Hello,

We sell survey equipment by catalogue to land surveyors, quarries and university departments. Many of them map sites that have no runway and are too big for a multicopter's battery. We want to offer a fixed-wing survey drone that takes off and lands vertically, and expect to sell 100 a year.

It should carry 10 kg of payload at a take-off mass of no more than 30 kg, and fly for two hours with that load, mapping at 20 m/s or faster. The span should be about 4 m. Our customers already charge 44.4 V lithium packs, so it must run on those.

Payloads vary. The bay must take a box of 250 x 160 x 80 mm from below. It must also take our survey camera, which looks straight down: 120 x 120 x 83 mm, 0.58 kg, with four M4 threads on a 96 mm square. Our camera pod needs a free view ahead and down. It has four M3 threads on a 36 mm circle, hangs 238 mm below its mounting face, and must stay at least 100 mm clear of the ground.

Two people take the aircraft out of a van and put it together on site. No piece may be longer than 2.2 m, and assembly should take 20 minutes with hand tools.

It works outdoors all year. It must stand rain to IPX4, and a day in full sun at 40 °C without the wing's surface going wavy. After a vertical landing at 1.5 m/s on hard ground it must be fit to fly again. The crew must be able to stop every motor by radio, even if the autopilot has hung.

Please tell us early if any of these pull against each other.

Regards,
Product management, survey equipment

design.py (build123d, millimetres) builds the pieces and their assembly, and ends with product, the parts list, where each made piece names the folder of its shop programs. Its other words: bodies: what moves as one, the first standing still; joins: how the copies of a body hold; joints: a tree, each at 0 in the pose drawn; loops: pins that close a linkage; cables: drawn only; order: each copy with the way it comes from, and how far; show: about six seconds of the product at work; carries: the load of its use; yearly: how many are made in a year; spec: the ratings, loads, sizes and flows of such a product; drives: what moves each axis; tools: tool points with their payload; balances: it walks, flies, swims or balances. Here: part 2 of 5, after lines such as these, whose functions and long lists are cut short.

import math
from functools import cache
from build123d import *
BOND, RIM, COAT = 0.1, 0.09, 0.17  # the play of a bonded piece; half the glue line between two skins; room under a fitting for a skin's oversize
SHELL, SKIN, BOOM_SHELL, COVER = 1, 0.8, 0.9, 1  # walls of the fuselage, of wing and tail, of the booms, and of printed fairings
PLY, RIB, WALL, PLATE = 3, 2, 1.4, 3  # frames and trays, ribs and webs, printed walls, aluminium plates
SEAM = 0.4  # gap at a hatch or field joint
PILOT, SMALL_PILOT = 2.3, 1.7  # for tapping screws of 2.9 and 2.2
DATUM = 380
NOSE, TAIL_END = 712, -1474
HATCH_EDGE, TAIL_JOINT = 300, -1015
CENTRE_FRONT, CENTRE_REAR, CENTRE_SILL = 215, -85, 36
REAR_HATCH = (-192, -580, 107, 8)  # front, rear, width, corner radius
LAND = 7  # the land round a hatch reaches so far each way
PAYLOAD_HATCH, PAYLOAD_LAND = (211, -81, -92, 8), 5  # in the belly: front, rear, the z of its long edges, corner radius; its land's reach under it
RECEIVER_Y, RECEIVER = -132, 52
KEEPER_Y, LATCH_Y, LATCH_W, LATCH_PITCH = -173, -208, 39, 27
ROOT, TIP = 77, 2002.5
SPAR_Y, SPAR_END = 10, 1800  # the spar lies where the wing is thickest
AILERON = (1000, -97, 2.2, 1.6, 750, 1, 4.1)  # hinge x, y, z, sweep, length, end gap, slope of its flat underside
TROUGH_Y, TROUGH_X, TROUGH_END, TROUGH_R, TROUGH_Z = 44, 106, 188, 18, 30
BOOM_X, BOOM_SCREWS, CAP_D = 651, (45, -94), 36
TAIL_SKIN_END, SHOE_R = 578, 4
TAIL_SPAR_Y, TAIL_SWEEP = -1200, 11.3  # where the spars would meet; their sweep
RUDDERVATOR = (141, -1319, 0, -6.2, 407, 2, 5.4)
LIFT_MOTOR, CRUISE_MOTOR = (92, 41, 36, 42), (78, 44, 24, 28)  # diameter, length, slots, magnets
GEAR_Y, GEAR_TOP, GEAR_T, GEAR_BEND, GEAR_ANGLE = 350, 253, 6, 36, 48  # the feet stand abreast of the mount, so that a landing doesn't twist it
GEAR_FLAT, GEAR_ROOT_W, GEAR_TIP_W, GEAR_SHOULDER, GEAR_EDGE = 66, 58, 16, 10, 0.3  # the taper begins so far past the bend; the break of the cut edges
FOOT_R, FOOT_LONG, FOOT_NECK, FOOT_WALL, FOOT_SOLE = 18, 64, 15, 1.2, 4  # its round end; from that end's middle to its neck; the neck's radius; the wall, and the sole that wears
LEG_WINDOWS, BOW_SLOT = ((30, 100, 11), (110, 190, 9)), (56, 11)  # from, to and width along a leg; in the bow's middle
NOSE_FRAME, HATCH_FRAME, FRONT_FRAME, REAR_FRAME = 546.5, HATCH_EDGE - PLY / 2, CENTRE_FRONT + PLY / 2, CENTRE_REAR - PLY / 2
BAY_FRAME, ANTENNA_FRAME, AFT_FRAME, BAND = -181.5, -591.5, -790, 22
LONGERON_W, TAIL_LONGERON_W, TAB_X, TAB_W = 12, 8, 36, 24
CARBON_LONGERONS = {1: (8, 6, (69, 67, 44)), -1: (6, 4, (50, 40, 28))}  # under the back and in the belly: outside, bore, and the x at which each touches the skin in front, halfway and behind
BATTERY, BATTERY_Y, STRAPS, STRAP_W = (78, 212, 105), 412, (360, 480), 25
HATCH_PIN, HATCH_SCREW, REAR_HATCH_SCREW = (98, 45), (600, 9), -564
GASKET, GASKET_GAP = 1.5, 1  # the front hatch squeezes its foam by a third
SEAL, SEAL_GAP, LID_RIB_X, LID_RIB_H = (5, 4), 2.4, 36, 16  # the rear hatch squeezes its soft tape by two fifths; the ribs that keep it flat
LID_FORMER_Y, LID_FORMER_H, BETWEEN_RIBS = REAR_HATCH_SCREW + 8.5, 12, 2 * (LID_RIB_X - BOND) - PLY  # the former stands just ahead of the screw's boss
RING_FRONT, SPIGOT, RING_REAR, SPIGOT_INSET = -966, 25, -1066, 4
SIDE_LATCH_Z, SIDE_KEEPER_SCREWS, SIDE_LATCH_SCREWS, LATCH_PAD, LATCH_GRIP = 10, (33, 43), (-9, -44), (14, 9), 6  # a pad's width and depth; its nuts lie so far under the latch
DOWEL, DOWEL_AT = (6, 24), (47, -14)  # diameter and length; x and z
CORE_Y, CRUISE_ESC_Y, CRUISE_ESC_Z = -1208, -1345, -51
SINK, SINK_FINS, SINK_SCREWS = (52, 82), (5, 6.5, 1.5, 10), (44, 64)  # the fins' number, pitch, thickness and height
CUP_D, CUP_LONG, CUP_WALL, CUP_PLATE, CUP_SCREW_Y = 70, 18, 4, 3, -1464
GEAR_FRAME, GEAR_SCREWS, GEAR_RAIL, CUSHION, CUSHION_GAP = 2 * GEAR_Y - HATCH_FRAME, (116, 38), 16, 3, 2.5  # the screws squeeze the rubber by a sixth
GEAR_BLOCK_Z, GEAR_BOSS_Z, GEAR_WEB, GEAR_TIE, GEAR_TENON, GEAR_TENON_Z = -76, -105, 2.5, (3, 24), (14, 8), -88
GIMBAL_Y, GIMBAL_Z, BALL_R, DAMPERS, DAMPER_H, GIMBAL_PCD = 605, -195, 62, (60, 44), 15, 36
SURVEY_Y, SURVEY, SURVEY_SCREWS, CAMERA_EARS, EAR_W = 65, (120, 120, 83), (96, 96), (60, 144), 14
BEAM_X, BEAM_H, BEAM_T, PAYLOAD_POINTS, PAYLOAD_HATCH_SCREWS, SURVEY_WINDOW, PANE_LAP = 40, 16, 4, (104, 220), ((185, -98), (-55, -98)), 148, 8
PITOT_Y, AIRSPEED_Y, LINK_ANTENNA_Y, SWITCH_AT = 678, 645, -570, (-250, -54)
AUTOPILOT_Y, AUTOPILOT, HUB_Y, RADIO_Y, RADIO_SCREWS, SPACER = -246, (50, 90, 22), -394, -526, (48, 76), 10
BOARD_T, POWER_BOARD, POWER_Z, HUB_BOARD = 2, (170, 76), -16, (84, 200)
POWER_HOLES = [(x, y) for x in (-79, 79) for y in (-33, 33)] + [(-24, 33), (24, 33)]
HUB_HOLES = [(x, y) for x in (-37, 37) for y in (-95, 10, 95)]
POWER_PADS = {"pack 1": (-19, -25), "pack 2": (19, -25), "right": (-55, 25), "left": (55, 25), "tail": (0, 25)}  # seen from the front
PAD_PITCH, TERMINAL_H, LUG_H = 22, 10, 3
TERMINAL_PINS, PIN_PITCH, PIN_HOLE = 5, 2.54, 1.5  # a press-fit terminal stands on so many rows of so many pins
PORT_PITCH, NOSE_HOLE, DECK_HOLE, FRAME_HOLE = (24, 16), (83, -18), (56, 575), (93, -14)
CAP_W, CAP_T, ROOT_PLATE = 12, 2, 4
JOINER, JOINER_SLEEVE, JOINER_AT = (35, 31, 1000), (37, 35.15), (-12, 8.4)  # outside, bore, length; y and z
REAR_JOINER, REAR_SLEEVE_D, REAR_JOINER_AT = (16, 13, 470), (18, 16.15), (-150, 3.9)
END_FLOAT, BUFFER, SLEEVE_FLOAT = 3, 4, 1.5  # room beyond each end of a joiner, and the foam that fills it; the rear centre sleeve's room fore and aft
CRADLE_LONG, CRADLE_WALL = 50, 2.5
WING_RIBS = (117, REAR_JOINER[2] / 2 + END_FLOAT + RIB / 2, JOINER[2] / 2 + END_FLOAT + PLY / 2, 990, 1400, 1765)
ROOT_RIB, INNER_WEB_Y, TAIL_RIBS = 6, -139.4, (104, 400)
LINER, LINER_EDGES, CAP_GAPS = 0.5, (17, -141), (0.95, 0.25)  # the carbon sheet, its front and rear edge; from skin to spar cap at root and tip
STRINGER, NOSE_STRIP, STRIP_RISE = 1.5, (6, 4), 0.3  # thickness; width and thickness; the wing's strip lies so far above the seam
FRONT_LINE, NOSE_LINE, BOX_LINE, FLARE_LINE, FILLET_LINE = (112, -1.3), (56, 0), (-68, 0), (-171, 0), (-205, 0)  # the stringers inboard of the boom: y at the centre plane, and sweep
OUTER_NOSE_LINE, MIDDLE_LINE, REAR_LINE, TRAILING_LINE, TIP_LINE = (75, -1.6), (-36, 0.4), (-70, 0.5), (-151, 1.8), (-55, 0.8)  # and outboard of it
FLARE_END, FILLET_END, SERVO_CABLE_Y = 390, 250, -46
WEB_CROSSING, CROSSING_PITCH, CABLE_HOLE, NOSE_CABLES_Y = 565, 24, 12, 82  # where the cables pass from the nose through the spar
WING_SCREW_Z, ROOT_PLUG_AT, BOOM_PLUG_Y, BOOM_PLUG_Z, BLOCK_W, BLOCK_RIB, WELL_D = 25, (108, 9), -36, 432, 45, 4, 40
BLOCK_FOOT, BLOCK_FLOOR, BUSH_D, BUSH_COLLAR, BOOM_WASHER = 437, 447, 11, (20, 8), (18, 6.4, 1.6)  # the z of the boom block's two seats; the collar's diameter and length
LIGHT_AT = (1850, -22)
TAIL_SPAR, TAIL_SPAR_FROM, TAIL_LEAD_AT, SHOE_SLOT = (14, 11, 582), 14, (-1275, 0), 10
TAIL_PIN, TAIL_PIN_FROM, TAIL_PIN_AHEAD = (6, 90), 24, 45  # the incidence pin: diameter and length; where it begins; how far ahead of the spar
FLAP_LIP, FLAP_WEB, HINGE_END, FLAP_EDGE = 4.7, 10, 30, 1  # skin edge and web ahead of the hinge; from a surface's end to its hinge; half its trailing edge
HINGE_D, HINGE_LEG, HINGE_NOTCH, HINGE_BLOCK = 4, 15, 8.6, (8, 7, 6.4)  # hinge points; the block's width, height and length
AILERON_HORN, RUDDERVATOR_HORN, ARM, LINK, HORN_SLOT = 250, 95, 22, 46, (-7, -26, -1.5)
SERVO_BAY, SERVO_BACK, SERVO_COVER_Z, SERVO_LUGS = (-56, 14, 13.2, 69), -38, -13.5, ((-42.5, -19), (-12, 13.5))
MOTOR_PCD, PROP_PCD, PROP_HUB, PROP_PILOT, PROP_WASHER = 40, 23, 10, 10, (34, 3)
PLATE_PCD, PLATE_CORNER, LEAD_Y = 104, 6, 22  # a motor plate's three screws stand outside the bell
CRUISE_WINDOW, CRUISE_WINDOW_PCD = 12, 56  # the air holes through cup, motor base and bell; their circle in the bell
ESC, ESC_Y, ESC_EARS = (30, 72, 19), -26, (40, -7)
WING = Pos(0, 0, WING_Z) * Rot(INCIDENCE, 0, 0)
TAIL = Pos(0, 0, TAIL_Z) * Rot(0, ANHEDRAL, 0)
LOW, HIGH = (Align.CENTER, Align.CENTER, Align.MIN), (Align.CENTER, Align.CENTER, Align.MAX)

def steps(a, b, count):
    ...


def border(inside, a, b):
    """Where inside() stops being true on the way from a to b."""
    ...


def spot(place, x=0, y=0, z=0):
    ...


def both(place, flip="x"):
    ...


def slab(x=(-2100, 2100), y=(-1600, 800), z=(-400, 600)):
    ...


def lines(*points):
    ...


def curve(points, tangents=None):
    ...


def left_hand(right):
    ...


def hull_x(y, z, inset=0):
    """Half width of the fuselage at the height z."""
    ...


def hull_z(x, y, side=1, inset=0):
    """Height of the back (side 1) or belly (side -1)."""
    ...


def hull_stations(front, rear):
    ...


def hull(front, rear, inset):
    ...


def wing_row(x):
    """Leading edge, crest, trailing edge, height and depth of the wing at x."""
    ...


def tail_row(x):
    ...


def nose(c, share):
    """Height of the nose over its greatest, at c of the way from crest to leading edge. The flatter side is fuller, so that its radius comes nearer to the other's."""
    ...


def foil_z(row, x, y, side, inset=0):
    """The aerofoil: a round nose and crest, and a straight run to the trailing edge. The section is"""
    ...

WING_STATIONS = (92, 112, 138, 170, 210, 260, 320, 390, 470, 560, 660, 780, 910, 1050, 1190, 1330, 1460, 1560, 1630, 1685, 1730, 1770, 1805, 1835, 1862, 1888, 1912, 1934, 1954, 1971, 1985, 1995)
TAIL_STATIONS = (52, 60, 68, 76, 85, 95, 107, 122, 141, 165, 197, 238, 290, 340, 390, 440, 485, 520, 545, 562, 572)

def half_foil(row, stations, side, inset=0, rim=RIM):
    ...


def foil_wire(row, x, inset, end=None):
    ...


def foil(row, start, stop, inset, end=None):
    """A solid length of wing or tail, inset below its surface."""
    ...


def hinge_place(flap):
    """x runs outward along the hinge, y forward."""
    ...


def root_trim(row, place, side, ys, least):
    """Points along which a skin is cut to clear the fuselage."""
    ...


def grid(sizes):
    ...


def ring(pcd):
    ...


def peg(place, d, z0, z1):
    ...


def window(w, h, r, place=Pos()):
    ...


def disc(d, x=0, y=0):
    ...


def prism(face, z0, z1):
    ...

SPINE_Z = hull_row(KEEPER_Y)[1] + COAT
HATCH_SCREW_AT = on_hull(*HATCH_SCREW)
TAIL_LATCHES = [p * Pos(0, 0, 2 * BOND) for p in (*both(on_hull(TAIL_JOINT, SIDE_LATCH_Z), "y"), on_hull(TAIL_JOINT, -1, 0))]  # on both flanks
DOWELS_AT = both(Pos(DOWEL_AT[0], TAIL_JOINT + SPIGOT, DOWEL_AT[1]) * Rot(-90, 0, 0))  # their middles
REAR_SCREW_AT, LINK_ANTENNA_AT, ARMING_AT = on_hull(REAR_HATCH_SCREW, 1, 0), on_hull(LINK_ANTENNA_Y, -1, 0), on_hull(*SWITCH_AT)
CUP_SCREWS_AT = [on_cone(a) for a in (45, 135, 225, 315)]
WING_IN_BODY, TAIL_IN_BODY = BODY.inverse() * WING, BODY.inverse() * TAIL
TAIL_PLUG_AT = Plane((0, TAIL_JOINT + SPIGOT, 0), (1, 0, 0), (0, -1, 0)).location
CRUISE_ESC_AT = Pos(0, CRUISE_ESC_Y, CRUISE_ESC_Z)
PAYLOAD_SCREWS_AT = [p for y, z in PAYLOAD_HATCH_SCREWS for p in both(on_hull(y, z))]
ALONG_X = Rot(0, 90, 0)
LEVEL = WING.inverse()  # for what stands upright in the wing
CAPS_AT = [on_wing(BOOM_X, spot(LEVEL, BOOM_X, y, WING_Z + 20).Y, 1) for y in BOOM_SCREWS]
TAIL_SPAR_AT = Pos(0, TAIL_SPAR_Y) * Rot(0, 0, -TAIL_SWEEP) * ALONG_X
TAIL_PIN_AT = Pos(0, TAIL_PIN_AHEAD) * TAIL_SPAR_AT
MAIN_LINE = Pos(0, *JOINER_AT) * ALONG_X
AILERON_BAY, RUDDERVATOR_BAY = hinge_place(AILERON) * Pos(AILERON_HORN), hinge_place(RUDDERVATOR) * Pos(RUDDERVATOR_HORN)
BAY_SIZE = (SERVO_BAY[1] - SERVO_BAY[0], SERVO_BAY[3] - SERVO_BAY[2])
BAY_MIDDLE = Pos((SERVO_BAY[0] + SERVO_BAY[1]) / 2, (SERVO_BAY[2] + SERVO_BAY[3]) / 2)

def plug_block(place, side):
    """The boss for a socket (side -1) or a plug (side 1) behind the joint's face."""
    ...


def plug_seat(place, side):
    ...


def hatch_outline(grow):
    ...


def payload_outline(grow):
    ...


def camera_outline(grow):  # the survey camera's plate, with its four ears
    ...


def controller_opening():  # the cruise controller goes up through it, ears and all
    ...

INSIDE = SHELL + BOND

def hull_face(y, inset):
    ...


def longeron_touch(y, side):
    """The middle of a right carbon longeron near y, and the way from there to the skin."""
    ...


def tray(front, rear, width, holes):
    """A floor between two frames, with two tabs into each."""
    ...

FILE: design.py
def make_battery_tray():
    corners = [Face(Wire.make_polygon([(s * 62, NOSE_FRAME, 0), (s * 82, NOSE_FRAME - 42, 0), (s * 90, NOSE_FRAME, 0)])) for s in (1, -1)]
    return tray(NOSE_FRAME, HATCH_FRAME, 2 * BATTERY[0] + 1, [*corners, *(window(44, 60, 10, Pos(x, BATTERY_Y + y)) for x in (38, -38) for y in (-68, 8, 84))])


STOP_ENDS = (BATTERY_Y + BATTERY[1] / 2 + 0.5, NOSE_FRAME - PLY / 2 - BOND)


def make_battery_stop():
    """It keeps the packs from sliding forward."""
    with BuildPart() as piece:
        with BuildSketch():
            RectangleRounded(110, STOP_ENDS[1] - STOP_ENDS[0], 3)
        extrude(amount=PLY / 2, both=True)
    return piece.part


def make_payload_tray():
    """It has anchor nuts for the survey camera's plate, and four more at its corners for a load that fills the bay."""
    lighter = [window(64, 52, 12, Pos(0, SURVEY_Y + s * 110)) for s in (1, -1)]
    return tray(FRONT_FRAME, REAR_FRAME, 130, [*lighter, window(64, 116, 20, Pos(0, SURVEY_Y)), *(disc(d, x, SURVEY_Y + y) for d, at in ((9, SURVEY_SCREWS), (4.5, CAMERA_EARS), (4.5, PAYLOAD_POINTS)) for x, y in grid(at))])


def make_payload_beam():
    """Two stand on the tray, from frame to frame."""
    with BuildPart() as piece:
        with BuildSketch():
            Rectangle(FRONT_FRAME - REAR_FRAME - PLY - 2 * BOND, BEAM_H, align=(Align.CENTER, Align.MIN))
        extrude(amount=BEAM_T / 2, both=True)
    return piece.part


def make_camera_plate():
    """The payload is screwed to it on the bench; both go up through the payload hatch, and its ears are screwed from below."""
    with BuildPart() as piece:
        with BuildSketch():
            add(camera_outline(0))
            RectangleRounded(SURVEY_SCREWS[0] - 6, SURVEY_SCREWS[1] - 6, 20, mode=Mode.SUBTRACT)
            with Locations(*grid(SURVEY_SCREWS), *grid(CAMERA_EARS)):
                Circle(2.25, mode=Mode.SUBTRACT)
        extrude(amount=PLATE / 2, both=True)
    return piece.part


SPACERS = [*((x, HUB_Y + y) for x, y in HUB_HOLES), *((x, RADIO_Y + y) for x, y in grid(RADIO_SCREWS[::-1]))]


def make_avionics_tray():
    lighter = [*(window(104, long, 14, Pos(0, HUB_Y + y)) for y, long in ((-42.5, 90), (52.5, 70))), window(96, 32, 12, Pos(0, RADIO_Y)), *(window(26, 90, 9, Pos(x, AUTOPILOT_Y)) for x in (40, -40))]
    return tray(BAY_FRAME, ANTENNA_FRAME, 130, [disc(14, 0, LINK_ANTENNA_Y), *(disc(3.4, *p) for p in SPACERS), *lighter])


def make_nose_deck():
    rear, front = NOSE_FRAME + PLY / 2 + BOND, PITOT_Y + 14
    edge = curve([(hull_x(y, PLY / 2, INSIDE), y, 0) for y in hull_stations(front, rear)])
    other = edge.mirror(Plane.YZ)
    with BuildPart() as piece:
        with BuildSketch():
            add(Face(Wire([edge, other, *lines(edge @ 0, other @ 0), *lines(edge @ 1, other @ 1)])))
            with Locations((TAB_X, rear), (-TAB_X, rear)):
                Rectangle(TAB_W, 2 * (PLY + BOND))
            add([window(40, 40, 5, Pos(0, GIMBAL_Y)), disc(8.2, 0, PITOT_Y), disc(10, *DECK_HOLE), *(disc(3.4, x, GIMBAL_Y + y) for x, y in grid(DAMPERS))], mode=Mode.SUBTRACT)
        extrude(amount=PLY / 2, both=True)
    return piece.part


FORMER_Y = HATCH_EDGE + GASKET_GAP + PLY / 2


def hatch_arch(thick):
    with BuildPart() as piece:
        with BuildSketch():
            add(hull_face(FORMER_Y + PLY / 2, INSIDE))
            add(hull_face(FORMER_Y, 15), mode=Mode.SUBTRACT)
            with Locations((0, PLY / 2 + BOND - 100)):
                Rectangle(400, 200, mode=Mode.SUBTRACT)
            add([disc(4.1, s * HATCH_PIN[0], HATCH_PIN[1]) for s in (1, -1)], mode=Mode.SUBTRACT)
        extrude(amount=thick / 2, both=True)
    return piece.part


def make_hatch_former():
    return hatch_arch(PLY)


def make_hatch_gasket():
    """It keeps rain off the battery sockets."""
    return hatch_arch(GASKET)


def insert_hole(place, d, top, long):
    """For a heat-set insert whose face lies at top, with room for the screw's tip."""
    return [peg(place, d + 1, top + 3, top - long), peg(place, d + 0.3, top, top - long - 4)]


def make_right_hatch_lug():
    y = HATCH_SCREW[0]
    with BuildPart() as piece:
        add(slab((hull_x(y, 0) - 20, 100), (y - 10, y + 8), (PLY / 2, 17)))
        add(hull(y + 20, y - 20, INSIDE), mode=Mode.INTERSECT)
        add(insert_hole(HATCH_SCREW_AT, 3, -INSIDE - 0.3, 4), mode=Mode.SUBTRACT)
    return piece.part


def make_left_hatch_lug():
    return left_hand(make_right_hatch_lug())


def hatch_band(side, outside, inside, top, bottom):
    """A band round the rear hatch (side 1) or the payload hatch, between two distances from its edge and two depths below the surface."""
    hatch, outline = (REAR_HATCH, hatch_outline) if side > 0 else (PAYLOAD_HATCH, payload_outline)
    front, rear = hatch[0] + 20, hatch[1] - 20
    return (prism(outline(outside) - outline(inside), side * 40, side * 140) & hull(front, rear, top)) - hull(front + 2, rear - 2, bottom)


@cache
def hatch_land():
    """A recessed flange all round the rear hatch. It is printed in two halves."""
    floor = SHELL + SEAL_GAP
    with BuildPart() as land:
        add(hatch_band(1, LAND - 1, -LAND, INSIDE, floor + WALL))
        add(prism(hatch_outline(SEAM), 40, 140) - hull(REAR_HATCH[0] + 24, REAR_HATCH[1] - 24, floor), mode=Mode.SUBTRACT)
    return land.part


LAND_JOINT = (REAR_HATCH[0] + REAR_HATCH[1]) / 2


def make_fore_hatch_land():
    with BuildPart() as piece:
        add(hatch_land() & slab(y=(LAND_JOINT, 0)))
    return piece.part


def make_aft_hatch_land():
    y, edge = REAR_HATCH_SCREW, REAR_HATCH[1] + LAND - 0.5
    with BuildPart() as piece:
        add(hatch_land() & slab(y=(LAND_JOINT, AFT_FRAME)))
        add(slab((-8, 8), (edge, y + 6), (hull_z(0, y) - 11, 120)) & hull(y + 20, y - 30, INSIDE))
        add(slab((-8, 8), (edge - 10, edge + 1), (hull_z(0, y) - 11, hull_z(0, edge - 10) - SHELL - SEAL_GAP - 0.8)))
        add(insert_hole(REAR_SCREW_AT, 3, -INSIDE - 0.3, 4), mode=Mode.SUBTRACT)
    return piece.part


def make_hatch_seal():
    """Foam tape on the land, so soft that the light lid squeezes it; it keeps rain off the avionics."""
    top = SHELL - (SEAL[1] - SEAL_GAP) / 2
    with BuildPart() as piece:
        add(hatch_band(1, -1, -1 - SEAL[0], top, top + SEAL[1]))
    return piece.part


def make_lid_rib():
    """Two stand under the rear hatch, so that it presses on its seal from latch to screw."""
    top = curve([(y, hull_z(LID_RIB_X + PLY / 2, y, 1, INSIDE), 0) for y in steps(REAR_HATCH[0] - LAND - 3, REAR_HATCH[1] + LAND + 3, 8)])
    ends = [top @ 0 + Vector(0, -6), *(top @ t + Vector(0, -LID_RIB_H) for t in (0.25, 0.75)), top @ 1 + Vector(0, -6)]
    with BuildPart() as piece:
        with BuildSketch():
            add(Face(Wire([top, *lines(top @ 0, *ends, top @ 1)])))
        extrude(amount=PLY / 2, both=True)
    return piece.part


def make_lid_former():
    """It ties the ribs to the rear hatch's screw."""
    rear = LID_FORMER_Y - PLY / 2
    with BuildPart() as piece:
        with BuildSketch():
            add(hull_face(rear, INSIDE))
            with Locations((0, hull_z(0, rear, 1, INSIDE))):
                Rectangle(BETWEEN_RIBS, 2 * LID_FORMER_H, mode=Mode.INTERSECT)
        extrude(amount=PLY / 2, both=True)
    return piece.part


def make_payload_land():
    """It rims the belly's opening from frame to frame, and takes the hatch's four screws."""
    front, rear, sill, _ = PAYLOAD_HATCH
    with BuildPart() as piece:
        add(hatch_band(-1, CENTRE_FRONT - BOND - front, -PAYLOAD_LAND, INSIDE, INSIDE + 2))
        split(bisect_by=Plane.XY.offset(sill + LAND), keep=Keep.BOTTOM)
        add(slab(y=(rear + PAYLOAD_LAND + 1, front - PAYLOAD_LAND - 1), z=(-200, sill - PAYLOAD_LAND + 1)), mode=Mode.SUBTRACT)  # on the steep flanks its edge is cut blunt
        add([peg(p, 10, -INSIDE - 0.7, -INSIDE - 7) for p in PAYLOAD_SCREWS_AT])
        add([s for p in PAYLOAD_SCREWS_AT for s in insert_hole(p, 3, -INSIDE - 0.3, 4)], mode=Mode.SUBTRACT)
    return piece.part


def make_latch_block():
    """It takes the latch's screws, and ties the rear hatch's ribs to the latch."""
    with BuildPart() as piece:
        add(slab((-BETWEEN_RIBS / 2, BETWEEN_RIBS / 2), (LATCH_Y - 6, LATCH_Y + 6), (SPINE_Z - 10, 120)))
        add(hull(LATCH_Y + 20, LATCH_Y - 20, INSIDE), mode=Mode.INTERSECT)
        with Locations((0, LATCH_Y, SPINE_Z)), GridLocations(LATCH_PITCH, 0, 2, 1):
            Cylinder(PILOT / 2, 30, mode=Mode.SUBTRACT)
    return piece.part


CARRIER_HALF = 76


def make_rear_carrier():
    """It holds the rear joiner's sleeve between two frames, and backs the receiver and the latch's keeper.
    The seats are slotted fore and aft: the sleeve is potted last, with both joiners in a jig that has the wings' pitch."""
    front, rear = REAR_FRAME - PLY / 2 - BOND, BAY_FRAME + PLY / 2 + BOND
    joiner = WING_IN_BODY * Pos(0, *REAR_JOINER_AT) * ALONG_X
    seat = lambda grow: window(d := REAR_SLEEVE_D[0] + 2 * grow, d + 2 * SLEEVE_FLOAT, d / 2 - 0.01)
    with BuildPart() as piece:
        add(slab((-CARRIER_HALF, CARRIER_HALF), (rear, front), (54, 120)))
        add(slab((2.5 - CARRIER_HALF, CARRIER_HALF - 2.5), (rear + WALL, front - WALL), (0, 130)), mode=Mode.SUBTRACT)
        add([slab((-LATCH_W / 2, LATCH_W / 2), (rear, KEEPER_Y + 6), (SPINE_Z - 10, 120)), slab((-14, 14), (rear, front), (SPINE_Z - 3, 120))])
        add([joiner * prism(seat(2.5), s * (CARRIER_HALF - 12), s * CARRIER_HALF) for s in (1, -1)])
        add(hull(front + 10, rear - 10, INSIDE), mode=Mode.INTERSECT)
        add([joiner * prism(seat(BOND), -100, 100), peg(Pos(0, RECEIVER_Y + 12), 8, 90, 120), slab((-50, 50), z=(64, 86))], mode=Mode.SUBTRACT)
        low, r = longeron_touch(rear, 1)[0], CARBON_LONGERONS[1][0] / 2 + 1
        add([slab((s * (low.X - r - 1), s * 90), z=(low.Z - r - 1, 120)) for s in (1, -1)], mode=Mode.SUBTRACT)
        with Locations((0, KEEPER_Y, SPINE_Z)), GridLocations(LATCH_PITCH, 0, 2, 1):
            Cylinder(PILOT / 2, 24, mode=Mode.SUBTRACT)
    return piece.part


def make_gear_block():
    """Two deep channels from frame to frame, tenoned into both, and two ties that are bonded along them. The gear is bolted through them, to nuts on their bosses."""
    front, rear, wide = GEAR_FRAME - PLY / 2 - BOND, HATCH_FRAME + PLY / 2 + BOND, GEAR_RAIL + 2 * GEAR_WEB
    with BuildPart() as piece:
        with Locations((0, GEAR_Y, GEAR_BLOCK_Z)):
            with GridLocations(GEAR_SCREWS[0], 0, 2, 1):
                Box(wide, front - rear, 60, align=HIGH)
                Box(GEAR_RAIL, front - rear - 2 * GEAR_WEB, 60, align=HIGH, mode=Mode.SUBTRACT)
            with GridLocations(0, front - rear - GEAR_TIE[0], 1, 2):
                Box(GEAR_SCREWS[0] - GEAR_RAIL, *GEAR_TIE, align=HIGH)
        with Locations((0, GEAR_Y, GEAR_BOSS_Z)), GridLocations(*GEAR_SCREWS, 2, 2):
            Box(wide, GEAR_RAIL, 30, align=HIGH)
            Cylinder(2.75, 30, align=HIGH, mode=Mode.SUBTRACT)
        add(hull(front + 10, rear - 10, INSIDE), mode=Mode.INTERSECT)
        with Locations((0, GEAR_Y, GEAR_TENON_Z)), GridLocations(GEAR_SCREWS[0], front - rear + PLY, 2, 2):
            Box(GEAR_TENON[0], PLY + 2 * BOND, GEAR_TENON[1])
    return piece.part


def make_gear_pad():
    """Two narrow rails with the screws on their middle lines: the bow rocks on them as it flexes, and pries at nothing."""
    with BuildPart() as piece:
        with BuildSketch(Plane.XY.offset(GEAR_TOP + CUSHION_GAP - DATUM)), Locations((0, GEAR_Y)):
            RectangleRounded(GEAR_SCREWS[0] + GEAR_RAIL, GEAR_ROOT_W + 6, 4)
            RectangleRounded(GEAR_SCREWS[0] - GEAR_RAIL, GEAR_ROOT_W, 3, mode=Mode.SUBTRACT)
            with GridLocations(*GEAR_SCREWS, 2, 2):
                Circle(2.75, mode=Mode.SUBTRACT)
        extrude(amount=25)
        add(hull(GEAR_Y + 45, GEAR_Y - 45, -COAT), mode=Mode.SUBTRACT)
    return piece.part


def make_gear_cushion():
    """One lies between each rail and the bow, and damps the rebound."""
    with BuildPart() as piece:
        with BuildSketch():
            RectangleRounded(GEAR_RAIL, GEAR_ROOT_W, 3)
            with GridLocations(0, GEAR_SCREWS[1], 1, 2):
                Circle(2.75, mode=Mode.SUBTRACT)
        extrude(amount=CUSHION / 2, both=True)
    return piece.part


def leg_windows():
    """They leave each leg as wide as its bending moment asks."""
    return [window(b - a, w, w / 2 - 1, Pos((a + b) / 2)) for a, b, w in LEG_WINDOWS]


LEG_AT = Pos(GEAR_FLAT, 0, -GEAR_BEND) * Rot(0, GEAR_ANGLE, 0) * Pos(0, 0, GEAR_BEND)

FOOT_ALONG = (GEAR_TOP - GEAR_T + spot(LEG_AT, z=GEAR_T / 2).Z - FOOT_R) / math.sin(math.radians(GEAR_ANGLE))  # to the middle of the foot's round end
GEAR_LEG = FOOT_ALONG + FOOT_R / 2
FOOT_AT = LEG_AT * Pos(FOOT_ALONG, 0, GEAR_T / 2)


def leg_outline(grow=0):
    root, tip = GEAR_ROOT_W / 2 + grow, GEAR_TIP_W / 2 + grow
    return [(0, -root), (GEAR_SHOULDER, -root), (GEAR_LEG, -tip), (GEAR_LEG, tip), (GEAR_SHOULDER, root), (0, root)]


def make_gear_bow():
    """The underside of its middle is z = 0."""
    with BuildPart() as piece:
        Box(GEAR_FLAT, GEAR_ROOT_W, GEAR_T, align=(Align.MIN, Align.CENTER, Align.MIN))
        with BuildSketch(Plane.YZ.offset(GEAR_FLAT)):
            Rectangle(GEAR_ROOT_W, GEAR_T, align=(Align.CENTER, Align.MIN))
        revolve(axis=Axis((GEAR_FLAT, 0, -GEAR_BEND), (0, 1, 0)), revolution_arc=GEAR_ANGLE)
        with BuildSketch(Plane(LEG_AT)):
            Polygon(*leg_outline(), align=None)
            add(leg_windows(), mode=Mode.SUBTRACT)
        extrude(amount=GEAR_T)
        mirror(about=Plane.YZ)
        with BuildSketch():
            SlotOverall(*BOW_SLOT)
        extrude(amount=GEAR_T, mode=Mode.SUBTRACT)
        chamfer([e for e in piece.edges() if round(e.length, 2) not in (GEAR_T, GEAR_ROOT_W)], GEAR_EDGE)
        with GridLocations(*GEAR_SCREWS, 2, 2):
            Cylinder(2.75, 3 * GEAR_T, mode=Mode.SUBTRACT)
    return piece.part


def foot_body(inset, sole):
    r, neck = FOOT_R - inset, FOOT_NECK - inset
    end = Edge.make_three_point_arc((inset - sole, r), (inset - sole + r * math.sqrt(0.5), r * math.sqrt(0.5)), (FOOT_R - sole, 0))
    flank = curve([(-FOOT_LONG, neck, 0), end @ 0], [Vector(FOOT_LONG, 2 * (r - neck)), Vector(FOOT_LONG, 0)])
    return Solid.revolve(Face(Wire([flank, end, *lines(end @ 1, (-FOOT_LONG, 0, 0), flank @ 0)])), 360, Axis.X)


def make_gear_foot():
    """A round-ended shoe in line with the leg, whose tip stops on the floor of its slot. x runs down the leg. It is hollow, and open at the neck on both sides of the leg."""
    slot = lambda grow: Pos(-FOOT_ALONG) * prism(Face(Wire.make_polygon([(*p, 0) for p in leg_outline(grow)])), -GEAR_T / 2 - grow, GEAR_T / 2 + grow)
    with BuildPart() as piece:
        add(foot_body(0, 0))
        add(foot_body(FOOT_WALL, FOOT_SOLE) - slab(z=(-GEAR_T / 2 - WALL, GEAR_T / 2 + WALL)), mode=Mode.SUBTRACT)
        add(slot(2 * BOND), mode=Mode.SUBTRACT)
        chamfer([e for e in piece.faces().sort_by(Axis.X)[0].edges().filter_by(Axis.Y) if abs(e.center().Z) < GEAR_T / 2 + 1], 0.4)
    return piece.part


def spigot(inset, y0, y1):
    return Solid.extrude(Pos(0, y0) * Rot(90, 0, 0) * hull_face(TAIL_JOINT, SPIGOT_INSET + inset), (0, y1 - y0, 0))


def latch_pads(start, end):
    return [p * slab((start, end), (-LATCH_PAD[0] / 2, LATCH_PAD[0] / 2), (0, -LATCH_PAD[1])) for p in TAIL_LATCHES]


def latch_bolt_holes(xs):
    """Through a pad, into a pocket that holds the bolt's nut."""
    pocket = prism(Face(Wire.make_polygon([Vector(5.7 / math.sqrt(3), 0).rotate(Axis.Z, a) for a in range(0, 360, 60)])), -LATCH_PAD[1] - 1, -LATCH_GRIP)
    return [s for x in xs for p in TAIL_LATCHES for s in (peg(p * Pos(x), 3.2, 0, -LATCH_PAD[1]), p * Pos(x) * pocket)]


def make_joint_socket():
    """The main fuselage's end. The spigot takes the shear and two dowels the roll; three latches, bolted through, draw the rings' faces together against bending."""
    face, floor, (d, long) = TAIL_JOINT, TAIL_JOINT + SPIGOT + SEAM / 2, DOWEL
    bore = turned((0, 0), (d / 2 + 0.8, 0), (d / 2 + BOND, 0.7), (d / 2 + BOND, long / 2 + 3), (0, long / 2 + 3))
    with BuildPart() as piece:
        add(slab((-70, 70), (face - 1, RING_FRONT + 1), (-80, 80)))
        add(hull(RING_FRONT + 2, floor + 2, INSIDE + WALL), mode=Mode.SUBTRACT)
        add(latch_pads(SPIGOT + 1, RING_FRONT - face + 1))
        add([slab((s * (DOWEL_AT[0] - d), s * 70), (floor, floor + long / 2 + 1), (DOWEL_AT[1] - d, DOWEL_AT[1] + d)) for s in (1, -1)])
        add(hull(RING_FRONT, face, INSIDE), mode=Mode.INTERSECT)
        add([spigot(-0.25, face - 1, floor), spigot(-0.9, face - 1, face + 1)], mode=Mode.SUBTRACT)
        add(plug_block(TAIL_PLUG_AT, -1))
        add([*plug_seat(TAIL_PLUG_AT, -1), *latch_bolt_holes(SIDE_KEEPER_SCREWS), *(p * bore for p in DOWELS_AT)], mode=Mode.SUBTRACT)
        with BuildSketch(Plane.XZ.offset(-floor)), Locations((0, 34), (0, -30)):
            SlotOverall(64, 26)
        extrude(amount=3, both=True, mode=Mode.SUBTRACT)
    return piece.part


def make_joint_spigot():
    """Its dowels are potted with the socket as their jig."""
    face, nose, (d, long) = TAIL_JOINT, TAIL_JOINT + SPIGOT - SEAM / 2, DOWEL
    with BuildPart() as piece:
        add(slab((-70, 70), (RING_REAR - 1, face + 1), (-80, 80)))
        add(hull(face - 2, RING_REAR - 2, INSIDE + WALL), mode=Mode.SUBTRACT)
        add(latch_pads(RING_REAR - face - 1, -1))
        add(hull(face, RING_REAR, INSIDE), mode=Mode.INTERSECT)
        add([spigot(0, face - 1, nose - 1.5), spigot(0.8, face, nose)])  # the step at its nose leads it in
        add(spigot(1.8, face - 3, nose - 2), mode=Mode.SUBTRACT)
        add([plug_block(TAIL_PLUG_AT, 1), *(peg(p, 2 * d + 1, -long / 2 - 2, -1) for p in DOWELS_AT)])
        add([*plug_seat(TAIL_PLUG_AT, 1), *latch_bolt_holes(SIDE_LATCH_SCREWS), *(peg(p, d + 2 * BOND, -long / 2, 0) for p in DOWELS_AT)], mode=Mode.SUBTRACT)
        with BuildSketch(Plane.XZ.offset(-nose)), Locations((0, 34), (0, -30)):
            SlotOverall(64, 26)
        extrude(amount=3, both=True, mode=Mode.SUBTRACT)
    return piece.part


def make_tail_core():
    """A bulkhead with a socket for each tail spar, and one on a web ahead of it for the incidence pin."""
    spars, pins = both(TAIL_IN_BODY * TAIL_SPAR_AT), both(TAIL_IN_BODY * TAIL_PIN_AT)
    with BuildPart() as piece:
        add(slab((-70, 70), (CORE_Y - 18, CORE_Y + 14), (-70, 70)))
        add([hull(CORE_Y + 20, CORE_Y - 24, INSIDE + WALL) & slab(y=ys) for ys in ((CORE_Y + 1, CORE_Y + 18), (CORE_Y - 22, CORE_Y - 1))], mode=Mode.SUBTRACT)
        with BuildSketch(Plane.XZ.offset(-CORE_Y)), Locations((0, 42), (0, -32)):
            SlotOverall(46, 18)
        extrude(amount=3, both=True, mode=Mode.SUBTRACT)
        add([*(peg(p, TAIL_SPAR[0] + 6, -4, 90) for p in spars), *(peg(p, TAIL_PIN[0] + 5, TAIL_PIN_FROM - 2, 90) for p in pins)])
        add([p * slab((-1.5, 1.5), (-TAIL_PIN_AHEAD, 0), (TAIL_PIN_FROM + 6, 90)) for p in pins])
        add(hull(CORE_Y + 70, CORE_Y - 100, INSIDE), mode=Mode.INTERSECT)
        add([*(peg(p, TAIL_SPAR[0] + 2 * BOND, TAIL_SPAR_FROM, 100) for p in spars), *(peg(p, TAIL_PIN[0] + 2 * BOND, TAIL_PIN_FROM, 100) for p in pins)], mode=Mode.SUBTRACT)
        notch = hull_x(CORE_Y - 18, 0, INSIDE) - TAIL_LONGERON_W
        add([slab((s * notch, s * 70), z=(-PLY / 2 - BOND, PLY / 2 + BOND)) for s in (1, -1)], mode=Mode.SUBTRACT)
    return piece.part


def make_controller_bridge():
    """Bonded under the cone, it rims the controller's opening and gives the sink a flat seat."""
    with BuildPart() as piece:
        with BuildSketch(Plane.XY.offset(CRUISE_ESC_Z)):
            with Locations((0, CRUISE_ESC_Y)):
                RectangleRounded(SINK[0] + 4, SINK[1] + 4, 3)
            add(controller_opening(), mode=Mode.SUBTRACT)
        extrude(amount=20)
        add(hull(CRUISE_ESC_Y + 60, CRUISE_ESC_Y - 60, -COAT), mode=Mode.SUBTRACT)
        with Locations(CRUISE_ESC_AT), GridLocations(*SINK_SCREWS, 2, 2):
            Cylinder(2, 20, align=LOW, mode=Mode.SUBTRACT)
    return piece.part


SINK_TAPS = [(s * ESC_EARS[0] / 2, ESC_EARS[1]) for s in (1, -1)]


def sink_section():
    count, pitch, thick, high = SINK_FINS
    fins = [((k - (count - 1) / 2) * pitch + u * thick / 2, -PLATE - v * high) for k in range(count) for u, v in ((-1, 0), (-1, 1), (1, 1), (1, 0))]
    return [(SINK[0] / 2, 0), (-SINK[0] / 2, 0), (-SINK[0] / 2, -PLATE), *fins, (SINK[0] / 2, -PLATE)]


def make_controller_sink():
    """The cruise controller's foot stands on it in thermal paste. Its fins run in the open air under the tail: 13 W raise it 20 K in the cruise."""
    with BuildPart() as piece:
        with BuildSketch(Plane.XZ):
            Polygon(*sink_section(), align=None)
        extrude(amount=SINK[1] / 2, both=True)
        with BuildSketch():
            add([*(disc(3.4, *p) for p in grid(SINK_SCREWS)), *(disc(3, *p) for p in SINK_TAPS)])
        extrude(amount=-PLATE, mode=Mode.SUBTRACT)
    return piece.part


def make_motor_ring():
    with BuildPart() as piece:
        add(hull(TAIL_END + CUP_LONG + 2, TAIL_END - BOND, INSIDE))
        add([peg(Rot(90, 0, 0), CUP_D + 0.3, -TAIL_END - 30, 1 - TAIL_END), *(peg(p, 3.4, 1, -10) for p in CUP_SCREWS_AT)], mode=Mode.SUBTRACT)
    return piece.part


CUP_AT = Pos(0, TAIL_END - BOND) * Rot(90, 0, 0)


def make_motor_cup():
    """The firewall. Its flange seats at z = 0, and the motor stands on it."""
    with BuildPart() as piece:
        Cylinder(CRUISE_MOTOR[0] / 2, CUP_PLATE, align=LOW)
        Cylinder(CUP_D / 2, CUP_LONG, align=HIGH)
        chamfer(piece.faces().sort_by(Axis.Z)[0].edges(), 0.8)
        Cylinder(CUP_D / 2 - CUP_WALL, CUP_LONG, align=HIGH, mode=Mode.SUBTRACT)
        with BuildSketch():
            Circle(8)
            add([disc(4.5, *p) for p in ring(MOTOR_PCD)])
            with PolarLocations(LEAD_Y, 4):
                Circle(CRUISE_WINDOW / 2)
        extrude(amount=CUP_PLATE, mode=Mode.SUBTRACT)
        add([peg(CUP_AT.inverse() * p, 3, 0, -14) for p in CUP_SCREWS_AT], mode=Mode.SUBTRACT)
    return piece.part


def make_gimbal_plate():
    with BuildPart() as piece:
        with BuildSketch():
            RectangleRounded(DAMPERS[0] + 14, DAMPERS[1] + 14, 7)
            add([disc(16), *(disc(3.4, *p) for p in ring(GIMBAL_PCD)), *(disc(3, *p) for p in grid(DAMPERS))], mode=Mode.SUBTRACT)
        extrude(amount=PLATE / 2, both=True)
    return piece.part


def make_autopilot_pad():
    with BuildPart() as piece:
        with BuildSketch():
            RectangleRounded(AUTOPILOT[0] - 4, AUTOPILOT[1] - 4, 5)
            RectangleRounded(AUTOPILOT[0] - 26, AUTOPILOT[1] - 26, 5, mode=Mode.SUBTRACT)
        extrude(amount=2, both=True)
    return piece.part


def pad(name, pole):
    """A screw terminal of the power board; the plus pole, -1, lies toward the middle."""
    x, y = POWER_PADS[name]
    return x + math.copysign(PAD_PITCH / 2, x) * pole, y


def board(size, holes, terminals=()):
    with BuildPart() as piece:
        with BuildSketch():
            RectangleRounded(*size, 3)
            with Locations(*holes):
                Circle(1.6, mode=Mode.SUBTRACT)
            for at in terminals:
                with Locations(at), GridLocations(PIN_PITCH, PIN_PITCH, TERMINAL_PINS, TERMINAL_PINS):
                    Circle(PIN_HOLE / 2, mode=Mode.SUBTRACT)
        extrude(amount=BOARD_T)
    return piece.part


def make_power_board():
    return board(POWER_BOARD, POWER_HOLES, [pad(name, pole) for name in POWER_PADS for pole in (-1, 1)])


def make_hub_board():
    return board(HUB_BOARD, HUB_HOLES)


# ---------------------------------------------------------------- wing and tail skins

def root_cut(row, place, side, front, rear):
    points = [Vector(p) for p in root_trim(row, place, side, steps(front, rear, 14), 40)]
    edge = Wire([curve(points), *lines(points[-1], (30, rear, 0), (30, front, 0), points[0])])
    return Face(edge.fillet_2d(4.2, [v for v in edge.vertices() if (Vector(v) - points[0]).length < 0.01]))


def flap_cut(flap):
    return window(flap[4] + 2 * flap[5], 110, 2.1, Pos(*flap[:2]) * Rot(0, 0, flap[3]) * Pos(flap[4] / 2, FLAP_LIP - 55))


def bay_cut(bay):
    return window(BAY_SIZE[0] + 0.4, BAY_SIZE[1] + 0.4, 4.2, Pos(0, 0, -bay.position.Z) * bay * BAY_MIDDLE)


def trough_outline():
    end = TROUGH_END - TROUGH_R
    corners = [Vector(end, TROUGH_Y + TROUGH_R), Vector(TROUGH_X, TROUGH_Y + TROUGH_R), Vector(TROUGH_X, TROUGH_Y - TROUGH_R), Vector(end, TROUGH_Y - TROUGH_R)]
    edge = Wire([*lines(*corners), Edge.make_three_point_arc(corners[-1], (TROUGH_END, TROUGH_Y), corners[0])])
    return Face(edge.fillet_2d(2.1, edge.vertices().group_by(Axis.X)[0]))


def wing_cuts(side):
    cuts = [root_cut(wing_row, WING, side, CENTRE_REAR + 5, -345), flap_cut(AILERON)]
    if side > 0:
        return [*cuts, trough_outline(), *(disc(CAP_D + 0.8, BOOM_X, p.position.Y) for p in CAPS_AT)]
    under = lambda y: spot(LEVEL, BOOM_X, y, BOOM_PLUG_Z + 6).Y
    return [*cuts, bay_cut(AILERON_BAY), window(25, 67.4, 2.1, Pos(BOOM_X, under(BOOM_PLUG_Y))), disc(12.4, *LIGHT_AT), *(disc(BUSH_COLLAR[0] + 0.8, BOOM_X, under(y)) for y in BOOM_SCREWS)]


def tail_cuts(side):
    return [root_cut(tail_row, TAIL, side, -1020, -1425), flap_cut(RUDDERVATOR), *[bay_cut(RUDDERVATOR_BAY)] * (side < 0)]


WING_OUTSIDE, WING_INSIDE = (ROOT + SEAM, *WING_STATIONS, TIP), (ROOT - 4, *WING_STATIONS, TIP + 0.3)  # open at its very tip, as a vent
TAIL_OUTSIDE, TAIL_INSIDE = (46, *TAIL_STATIONS, TAIL_SKIN_END), (44, *TAIL_STATIONS, TAIL_SKIN_END + 1)


def skin(row, outside, inside, side, cuts):
    with BuildPart() as piece:
        add(half_foil(row, outside, side))
        add(half_foil(row, inside, side, SKIN, 0), mode=Mode.SUBTRACT)
        with BuildSketch():
            add(cuts)
        extrude(amount=60, both=True, mode=Mode.SUBTRACT)
    return piece.part


@cache
def make_right_wing_top():
    return skin(wing_row, WING_OUTSIDE, WING_INSIDE, 1, wing_cuts(1))


@cache
def make_right_wing_bottom():
    return skin(wing_row, WING_OUTSIDE, WING_INSIDE, -1, wing_cuts(-1))


@cache
def make_right_tail_top():
    return skin(tail_row, TAIL_OUTSIDE, TAIL_INSIDE, 1, tail_cuts(1))


@cache
def make_right_tail_bottom():
    return skin(tail_row, TAIL_OUTSIDE, TAIL_INSIDE, -1, tail_cuts(-1))


def make_left_wing_top():
    return left_hand(make_right_wing_top())


def make_left_wing_bottom():
    return left_hand(make_right_wing_bottom())


def make_left_tail_top():
    return left_hand(make_right_tail_top())


def make_left_tail_bottom():
    return left_hand(make_right_tail_bottom())


# ---------------------------------------------------------------- inside wing and tail

# From root to boom the two liners, the spar web and the inner web are a closed box of 4,000 N m2 or more, which takes the boom's pitching moment.
# The caps keep the skin from growing with warmth, so stringers part it into strips, 35 wide at most where it is flat and unlined, that stay fair in a gust and in the sun.
LINING = SKIN + BOND
LINED = LINING + LINER + BOND
SPAR_START = ROOT + SEAM + ROOT_PLATE + BOND
BLOCK_FACES = (BOOM_X - BLOCK_W / 2, BOOM_X + BLOCK_W / 2)
BLOCK_RIBS = (BLOCK_FACES[0] + BLOCK_RIB / 2, BLOCK_FACES[1] - BLOCK_RIB / 2)
LINER_ENDS = (WING_RIBS[0] - ROOT_RIB / 2, BLOCK_FACES[0] + BLOCK_RIB - BOND)
BOX_FRONT, BOX_REAR = SPAR_Y - PLY / 2 - BOND, INNER_WEB_Y + PLY / 2 + BOND
UPRIGHT = Plane((0, 0, 0), (0, 1, 0), (1, 0, 0)).location  # a rib's x lies along the chord


def liner_curve(x, side, inset, grow=0):
    return curve([(x, y, foil_z(wing_row, x, y, side, inset)) for y in steps(LINER_EDGES[0] + grow, LINER_EDGES[1] - grow, 10)])


def liner_wire(x, side, outer, inner, grow=0):
    a, b = (liner_curve(x, side, inset, grow) for inset in (outer, inner))
    return Wire([a, b, *lines(a @ 0, b @ 0), *lines(a @ 1, b @ 1)])


def liner(side, hand):
    """A strip of cured sheet, bedded on the skin's inside. It laps over the spar cap, the inner web, the root rib and the boom block."""
    with BuildPart() as piece:
        add(Solid.make_loft([liner_wire(x, side, LINING, LINING + LINER) for x in steps(*LINER_ENDS, 20)]))
    return piece.part if hand > 0 else left_hand(piece.part)


def liner_room(x):
    """What the liners take from a rib whose outer face lies at x."""
    return [Face(UPRIGHT.inverse() * Pos(-x) * liner_wire(x, s, -3, LINED, BOND)) for s in (1, -1)]


def cap_z(x, side):
    """The middle of a spar cap, which lies under the skin's crest."""
    gap = CAP_GAPS[0] + (CAP_GAPS[1] - CAP_GAPS[0]) * (x - SPAR_START) / (SPAR_END - SPAR_START)
    return side * (wing_row(x)[3 if side > 0 else 4] - SKIN - gap - CAP_T / 2)


def web_middle(x):
    return (cap_z(x, 1) + cap_z(x, -1)) / 2


def cap_room(x):
    return [window(CAP_W + 2 * BOND, 10, 0.1, Pos(SPAR_Y, cap_z(x, s) + s * (5 - CAP_T / 2 - BOND))) for s in (1, -1)]


def lap(at, z, thick, side):
    """The slot of a half lap, which opens upward (side 1) or downward from the height z."""
    return window(thick + 2 * BOND, 40, 0.1, Pos(at, z + side * 20))


def foil_middle(x, y):
    return (foil_z(wing_row, x, y, 1) + foil_z(wing_row, x, y, -1)) / 2


def line_y(line, x):
    return line[0] + x * math.tan(math.radians(line[1]))


def line_place(line):
    return Pos(0, line[0]) * Rot(0, 0, line[1])


def stringer_lap(x, y):
    return lap(y, foil_middle(x, y), STRINGER + BOND, -1)


def web_y(flap, x, offset):
    """The y of the line that runs offset ahead of a hinge."""
    return flap[1] + (x - flap[0]) * math.tan(math.radians(flap[3])) + offset / math.cos(math.radians(flap[3]))


def strip_edges(row, x):
    """The y of the nose strip's front and rear edge at x; its corners lie against both skins."""
    lead, crest, _, up, down = row(x)
    slant = math.hypot(1, (row(x + 0.1)[0] - row(x - 0.1)[0]) / 0.2)
    reach = border(lambda c: (down - SKIN) * nose(c, down / (up + down)) > NOSE_STRIP[1] / 2 - STRIP_RISE * (up > down), 0, 1)
    front = crest + (lead - SKIN * slant - crest) * reach - BOND * slant
    return front, front - NOSE_STRIP[0] * slant


def nose_strip(row, xs):
    """It backs the seam of the leading edge: bonded into the lower skin, it locates the upper one, and both are bedded on it."""
    front, rear = (curve([(x, strip_edges(row, x)[k], 0) for x in xs]) for k in (0, 1))
    with BuildPart() as piece:
        with BuildSketch():
            add(Face(Wire([front, rear, *lines(front @ 0, rear @ 0), *lines(front @ 1, rear @ 1)])))
        extrude(amount=NOSE_STRIP[1] / 2, both=True)
    return piece.part


def make_wing_nose_strip():
    return nose_strip(wing_row, [x for x in WING_STATIONS if x < 1920])


def make_tail_nose_strip():
    return nose_strip(tail_row, [x for x in TAIL_STATIONS if 70 < x < TAIL_SKIN_END - 12])


def rib(row, x, end, holes, thick=RIB, front=None):
    """From end to front, or to the nose strip."""
    outer = x + thick / 2
    with BuildPart() as piece:
        with BuildSketch():
            add(Face(UPRIGHT.inverse() * Pos(-outer) * foil_wire(row, outer, LINING, end)))
            with Locations((front or strip_edges(row, outer)[1] - 2 * BOND, 0)):
                Rectangle(300, 100, align=(Align.MIN, Align.CENTER), mode=Mode.SUBTRACT)
            add(holes, mode=Mode.SUBTRACT)
        extrude(amount=thick / 2, both=True)
    return piece.part


def box_rib(x, end, holes, thick):
    """A rib of the torsion box. It butts on the spar web, which stays whole where the joiner levers on it."""
    return rib(wing_row, x, end, [*liner_room(x + thick / 2), *cap_room(x + thick / 2), *holes], thick, BOX_FRONT)


def sleeve_room():
    return [disc(JOINER_SLEEVE[0] + 2 * BOND, *JOINER_AT), window(12, 20, 1, Pos(BOX_FRONT, JOINER_AT[1]))]


def make_root_rib():
    """It turns the box's torque into a couple on the two joiners, and is solid between them."""
    holes = [disc(REAR_SLEEVE_D[0] + 2 * BOND, *REAR_JOINER_AT), window(12, 32, 1, Pos(BOX_FRONT - 2, JOINER_AT[1]))]
    return box_rib(WING_RIBS[0], -232, [sleeve_room()[0], *holes], ROOT_RIB)


def make_inner_rib():
    x = WING_RIBS[1]
    return box_rib(x, BOX_REAR, [*sleeve_room(), stringer_lap(x, BOX_LINE[0]), disc(20, -49, 7), window(48, 14, 6, Pos(-102, 6))], RIB)


def make_joiner_rib():
    """It closes the sleeve's cradle, and keeps the main joiner from wandering."""
    x = WING_RIBS[2]
    return box_rib(x, BOX_REAR, [stringer_lap(x, BOX_LINE[0]), disc(16, -50, 6), disc(14, -88, 5)], PLY)


def nose_rib(x, *laps):
    holes = [*laps, *cap_room(x + RIB / 2), *liner_room(x + RIB / 2), window(300, 100, 1, Pos(SPAR_Y + PLY / 2 + BOND - 150, 0)), stringer_lap(x, NOSE_LINE[0])]
    return rib(wing_row, x, -20, [*holes, window(28, 24, 10, Pos(35, 7)), window(32, 14, 6, Pos(NOSE_CABLES_Y, 6))])


def make_inner_nose_rib():
    x = WING_RIBS[1]
    return nose_rib(x, stringer_lap(x, line_y(FRONT_LINE, x)))


def make_joiner_nose_rib():
    return nose_rib(WING_RIBS[2])


def outer_rib(x, holes):
    spar = [*cap_room(x), lap(SPAR_Y, web_middle(x), PLY, -1)]
    return rib(wing_row, x, web_y(AILERON, x + RIB / 2, FLAP_WEB + PLY + BOND), [*spar, window(18, 8, 3.9, Pos(-15, web_middle(x) - 0.4)), *holes])


def outer_laps(x, *behind_spar):
    return [stringer_lap(x, line_y(line, x)) for line in (OUTER_NOSE_LINE, *behind_spar)]


def make_aileron_rib():
    x = WING_RIBS[3]
    return outer_rib(x, [*outer_laps(x, MIDDLE_LINE, REAR_LINE), disc(CABLE_HOLE, SERVO_CABLE_Y, foil_middle(x, SERVO_CABLE_Y))])


def make_servo_rib():
    return outer_rib(WING_RIBS[4], outer_laps(WING_RIBS[4], TIP_LINE))


def make_tip_rib():
    return outer_rib(WING_RIBS[5], [])


def swept_hole(y, x, d, thick):
    """For a tube that runs along the tail spar through a rib at x."""
    sweep = math.radians(TAIL_SWEEP)
    return Pos(y - x * math.tan(sweep)) * Face(Wire.make_ellipse((d / 2 + thick / 2 * math.sin(sweep)) / math.cos(sweep) + BOND, d / 2 + BOND))


def tail_rib(x, holes):
    return rib(tail_row, x, web_y(RUDDERVATOR, x - RIB / 2, FLAP_WEB + PLY + BOND), [swept_hole(TAIL_SPAR_Y, x, TAIL_SPAR[0], RIB), *holes])


def make_tail_root_rib():
    """Spar and pin pass through it, and set the panel's incidence."""
    x = TAIL_RIBS[0]
    return tail_rib(x, [window(34, 12, 5, Pos(TAIL_LEAD_AT[0] + 5, 0)), swept_hole(TAIL_SPAR_Y + TAIL_PIN_AHEAD, x, TAIL_PIN[0], RIB)])


def make_tail_rib():
    return tail_rib(TAIL_RIBS[1], [window(24, 8, 3, Pos(-1310, 0))])


def make_sleeve_stop():
    """It closes the rear sleeve, so that the joiner can't wander."""
    with BuildPart() as piece:
        Cylinder(REAR_JOINER[0] / 2, RIB)
    return piece.part


def buffer(joiner):
    """It takes up the tolerances of the joiner's length, and keeps it from knocking on the rib."""
    with BuildPart() as piece:
        Cylinder(joiner[0] / 2, BUFFER)
    return piece.part


def make_main_buffer():
    return buffer(JOINER)


def make_rear_buffer():
    return buffer(REAR_JOINER)


def cradle(x0, x1, high):
    """A seat all round the main sleeve, with a flat back on the spar web, between the caps."""
    r, (y, z) = JOINER_SLEEVE[0] / 2 + CRADLE_WALL, JOINER_AT
    with BuildPart() as piece:
        with BuildSketch(Plane.YZ.offset(x0)):
            with Locations(JOINER_AT):
                Circle(r)
                Rectangle(2 * r, high, align=(Align.MIN, Align.CENTER))
            with Locations((BOX_FRONT, z)):
                Rectangle(50, 100, align=(Align.MIN, Align.CENTER), mode=Mode.SUBTRACT)
            add(cap_room(x1), mode=Mode.SUBTRACT)
        extrude(amount=x1 - x0)
    return piece.part


CRADLE_END = WING_RIBS[2] - PLY / 2 - BOND


@cache
def make_right_sleeve_cradle():
    """The main joiner's tip levers here, with 750 N in a gust. It is bonded to the web, both liners and the joiner rib."""
    x0, r = CRADLE_END - CRADLE_LONG, JOINER_SLEEVE[0] / 2 + BOND
    with BuildPart() as piece:
        add(cradle(x0, CRADLE_END, 48))
        add(foil(wing_row, x0 - 3, CRADLE_END + 3, LINED, -50), mode=Mode.INTERSECT)
        add(MAIN_LINE * turned((0, x0), (r + 0.6, x0), (r, x0 + 0.6), (r, CRADLE_END), (0, CRADLE_END)), mode=Mode.SUBTRACT)
    return piece.part


def make_left_sleeve_cradle():
    return left_hand(make_right_sleeve_cradle())


CROSSINGS = [WEB_CROSSING + k * CROSSING_PITCH for k in (-1, 0, 1)]


def make_spar_web():
    """Its grain runs at 45 degrees, as the inner web's does."""
    edge = lambda x, s: (x, cap_z(x, s) - s * (CAP_T / 2 + BOND))
    with BuildPart() as piece:
        with BuildSketch():
            Polygon(edge(SPAR_START, -1), edge(SPAR_END, -1), edge(SPAR_END, 1), edge(SPAR_START, 1), align=None)
            add([*(lap(x, web_middle(x), BLOCK_RIB, 1) for x in BLOCK_RIBS), *(lap(x, web_middle(x), RIB, 1) for x in WING_RIBS[3:])], mode=Mode.SUBTRACT)
            add([disc(CABLE_HOLE, x, web_middle(x)) for x in CROSSINGS], mode=Mode.SUBTRACT)
            for x in (*range(740, 960, 42), *range(1030, 1380, 33), *range(1430, 1750, 28)):
                with Locations((x, web_middle(x))):
                    Circle(0.25 * (cap_z(x, 1) - cap_z(x, -1)), mode=Mode.SUBTRACT)
        extrude(amount=PLY / 2, both=True)
    return piece.part

def web(row, place, start, stop, thick, holes=(), inset=LINING):
    """An upright strip between the skins; the x axis of place runs along it, in the middle of its thickness."""
    height = lambda x, s: s * min(abs(foil_z(row, p.X, p.Y, s, inset)) for p in (spot(place, x, t * thick / 2) for t in (1, -1))) - place.position.Z
    top, bottom = (curve([(x, height(x, s), 0) for x in steps(start, stop, 12)]) for s in (1, -1))
    with BuildPart() as piece:
        with BuildSketch():
            add(Face(Wire([top, bottom, *lines(top @ 0, bottom @ 0), *lines(top @ 1, bottom @ 1)])))
            if holes:
                add(holes, mode=Mode.SUBTRACT)
        extrude(amount=thick / 2, both=True)
    return piece.part


def stringer(line, start, stop, inset=LINING, cables=()):
    """It stands between both skins from x = start to stop, half-lapped into the ribs that it crosses, and is lightened by a row of slots."""
    run, ribs = 1 / math.cos(math.radians(line[1])), [x for x in WING_RIBS if start < x < stop]
    middle = lambda x: foil_middle(x, line_y(line, x))
    depth = lambda x: 2 * (foil_z(wing_row, x, line_y(line, x), 1, inset) - middle(x))
    holes = [*(lap(x * run, middle(x), (PLY if x == WING_RIBS[2] else RIB) + BOND, 1) for x in ribs), *(disc(CABLE_HOLE, x * run, middle(x)) for x in cables)]
    ends = [start, *ribs, cables[0] - CABLE_HOLE / 2 if cables else stop]
    for a, b in zip(ends, ends[1:]):
        count = max(round((b - a - 8) / 44), 1)
        pitch = (b - a - 8) / count
        for x in (a + 4 + (k + 0.5) * pitch for k in range(count)):
            if (high := round(depth(x + pitch / 2) - 11)) > 4 and pitch > 14:
                holes.append(window(pitch - 8, high, min(pitch - 8, high) / 2 - 0.1, Pos(x * run, middle(x))))
    return web(wing_row, line_place(line), start * run + BOND, stop * run - BOND, STRINGER, holes, inset)


SERVO_FRAME_ENDS = [spot(AILERON_BAY, u, LINK + 6).X for u in SERVO_BAY[:2]]


def make_box_stringer():
    return stringer(BOX_LINE, WING_RIBS[0] + ROOT_RIB / 2, BLOCK_FACES[0], LINED)


def make_front_stringer():
    return stringer(FRONT_LINE, TROUGH_END + 4, WING_RIBS[2] - RIB / 2)


def make_nose_stringer():
    return stringer(NOSE_LINE, TROUGH_END + 4, BLOCK_FACES[0], cables=CROSSINGS)


def make_flare_stringer():
    return stringer(FLARE_LINE, WING_RIBS[0] + ROOT_RIB / 2, FLARE_END)


def make_fillet_stringer():
    return stringer(FILLET_LINE, WING_RIBS[0] + ROOT_RIB / 2, FILLET_END)


def make_outer_nose_stringer():
    return stringer(OUTER_NOSE_LINE, BLOCK_FACES[1], WING_RIBS[5] - RIB / 2)


def make_middle_stringer():
    return stringer(MIDDLE_LINE, BLOCK_FACES[1], SERVO_FRAME_ENDS[0] - 1)


def make_rear_stringer():
    return stringer(REAR_LINE, BLOCK_FACES[1], SERVO_FRAME_ENDS[0] - BOND)


def make_trailing_stringer():
    """It halves the bay behind the aileron web, from the boom to the aileron."""
    return web(wing_row, line_place(TRAILING_LINE), BLOCK_FACES[1] / math.cos(math.radians(TRAILING_LINE[1])) + BOND, AILERON[0] - 8, STRINGER)


def make_tip_stringer():
    return stringer(TIP_LINE, SERVO_FRAME_ENDS[1] + BOND, WING_RIBS[5] - RIB / 2)


def hinge_stations(flap):
    return [HINGE_END, flap[4] / 2, flap[4] - HINGE_END]


def flap_web_place(flap):
    return hinge_place(flap) * Pos(0, FLAP_WEB + PLY / 2)


def hinge_holes(flap):
    return [disc(HINGE_D + BOND, x) for x in hinge_stations(flap)]


def make_inner_web():
    return web(wing_row, Pos(0, INNER_WEB_Y), WING_RIBS[0] + ROOT_RIB / 2 + BOND, BLOCK_FACES[1], PLY, inset=LINED)


def make_aileron_web():
    return web(wing_row, flap_web_place(AILERON), BLOCK_FACES[1] + 0.7 - AILERON[0], AILERON[4] + 40, PLY, hinge_holes(AILERON))


def make_ruddervator_web():
    return web(tail_row, flap_web_place(RUDDERVATOR), -45, RUDDERVATOR[4] + 14, PLY, hinge_holes(RUDDERVATOR))


def make_hinge_block():
    """It stands on the back of the web, and buries a hinge's leg up to the knuckle."""
    with BuildPart() as piece:
        with BuildSketch():
            RectangleRounded(*HINGE_BLOCK[:2], 1)
            Circle((HINGE_D + BOND) / 2, mode=Mode.SUBTRACT)
        extrude(amount=HINGE_BLOCK[2])
    return piece.part


def trough(grow):
    r, end = TROUGH_R + grow, TROUGH_END - TROUGH_R
    with BuildPart() as piece:
        with BuildSketch(Plane.YZ.offset(TROUGH_X - grow)), Locations((TROUGH_Y, TROUGH_Z)):
            Circle(r)
            Rectangle(2 * r, 30, align=(Align.CENTER, Align.MIN))
        extrude(amount=end - TROUGH_X + grow)
        with BuildSketch(Plane.YZ.offset(end)), Locations((TROUGH_Y, TROUGH_Z)):
            Circle(r)
            Rectangle(2 * r, 30, align=(Align.CENTER, Align.MIN))
            with Locations((-r, 0)):
                Rectangle(2 * r, 100, mode=Mode.SUBTRACT)
        revolve(axis=Axis((end, TROUGH_Y, 0), (0, 0, -1)), revolution_arc=180)
    return piece.part
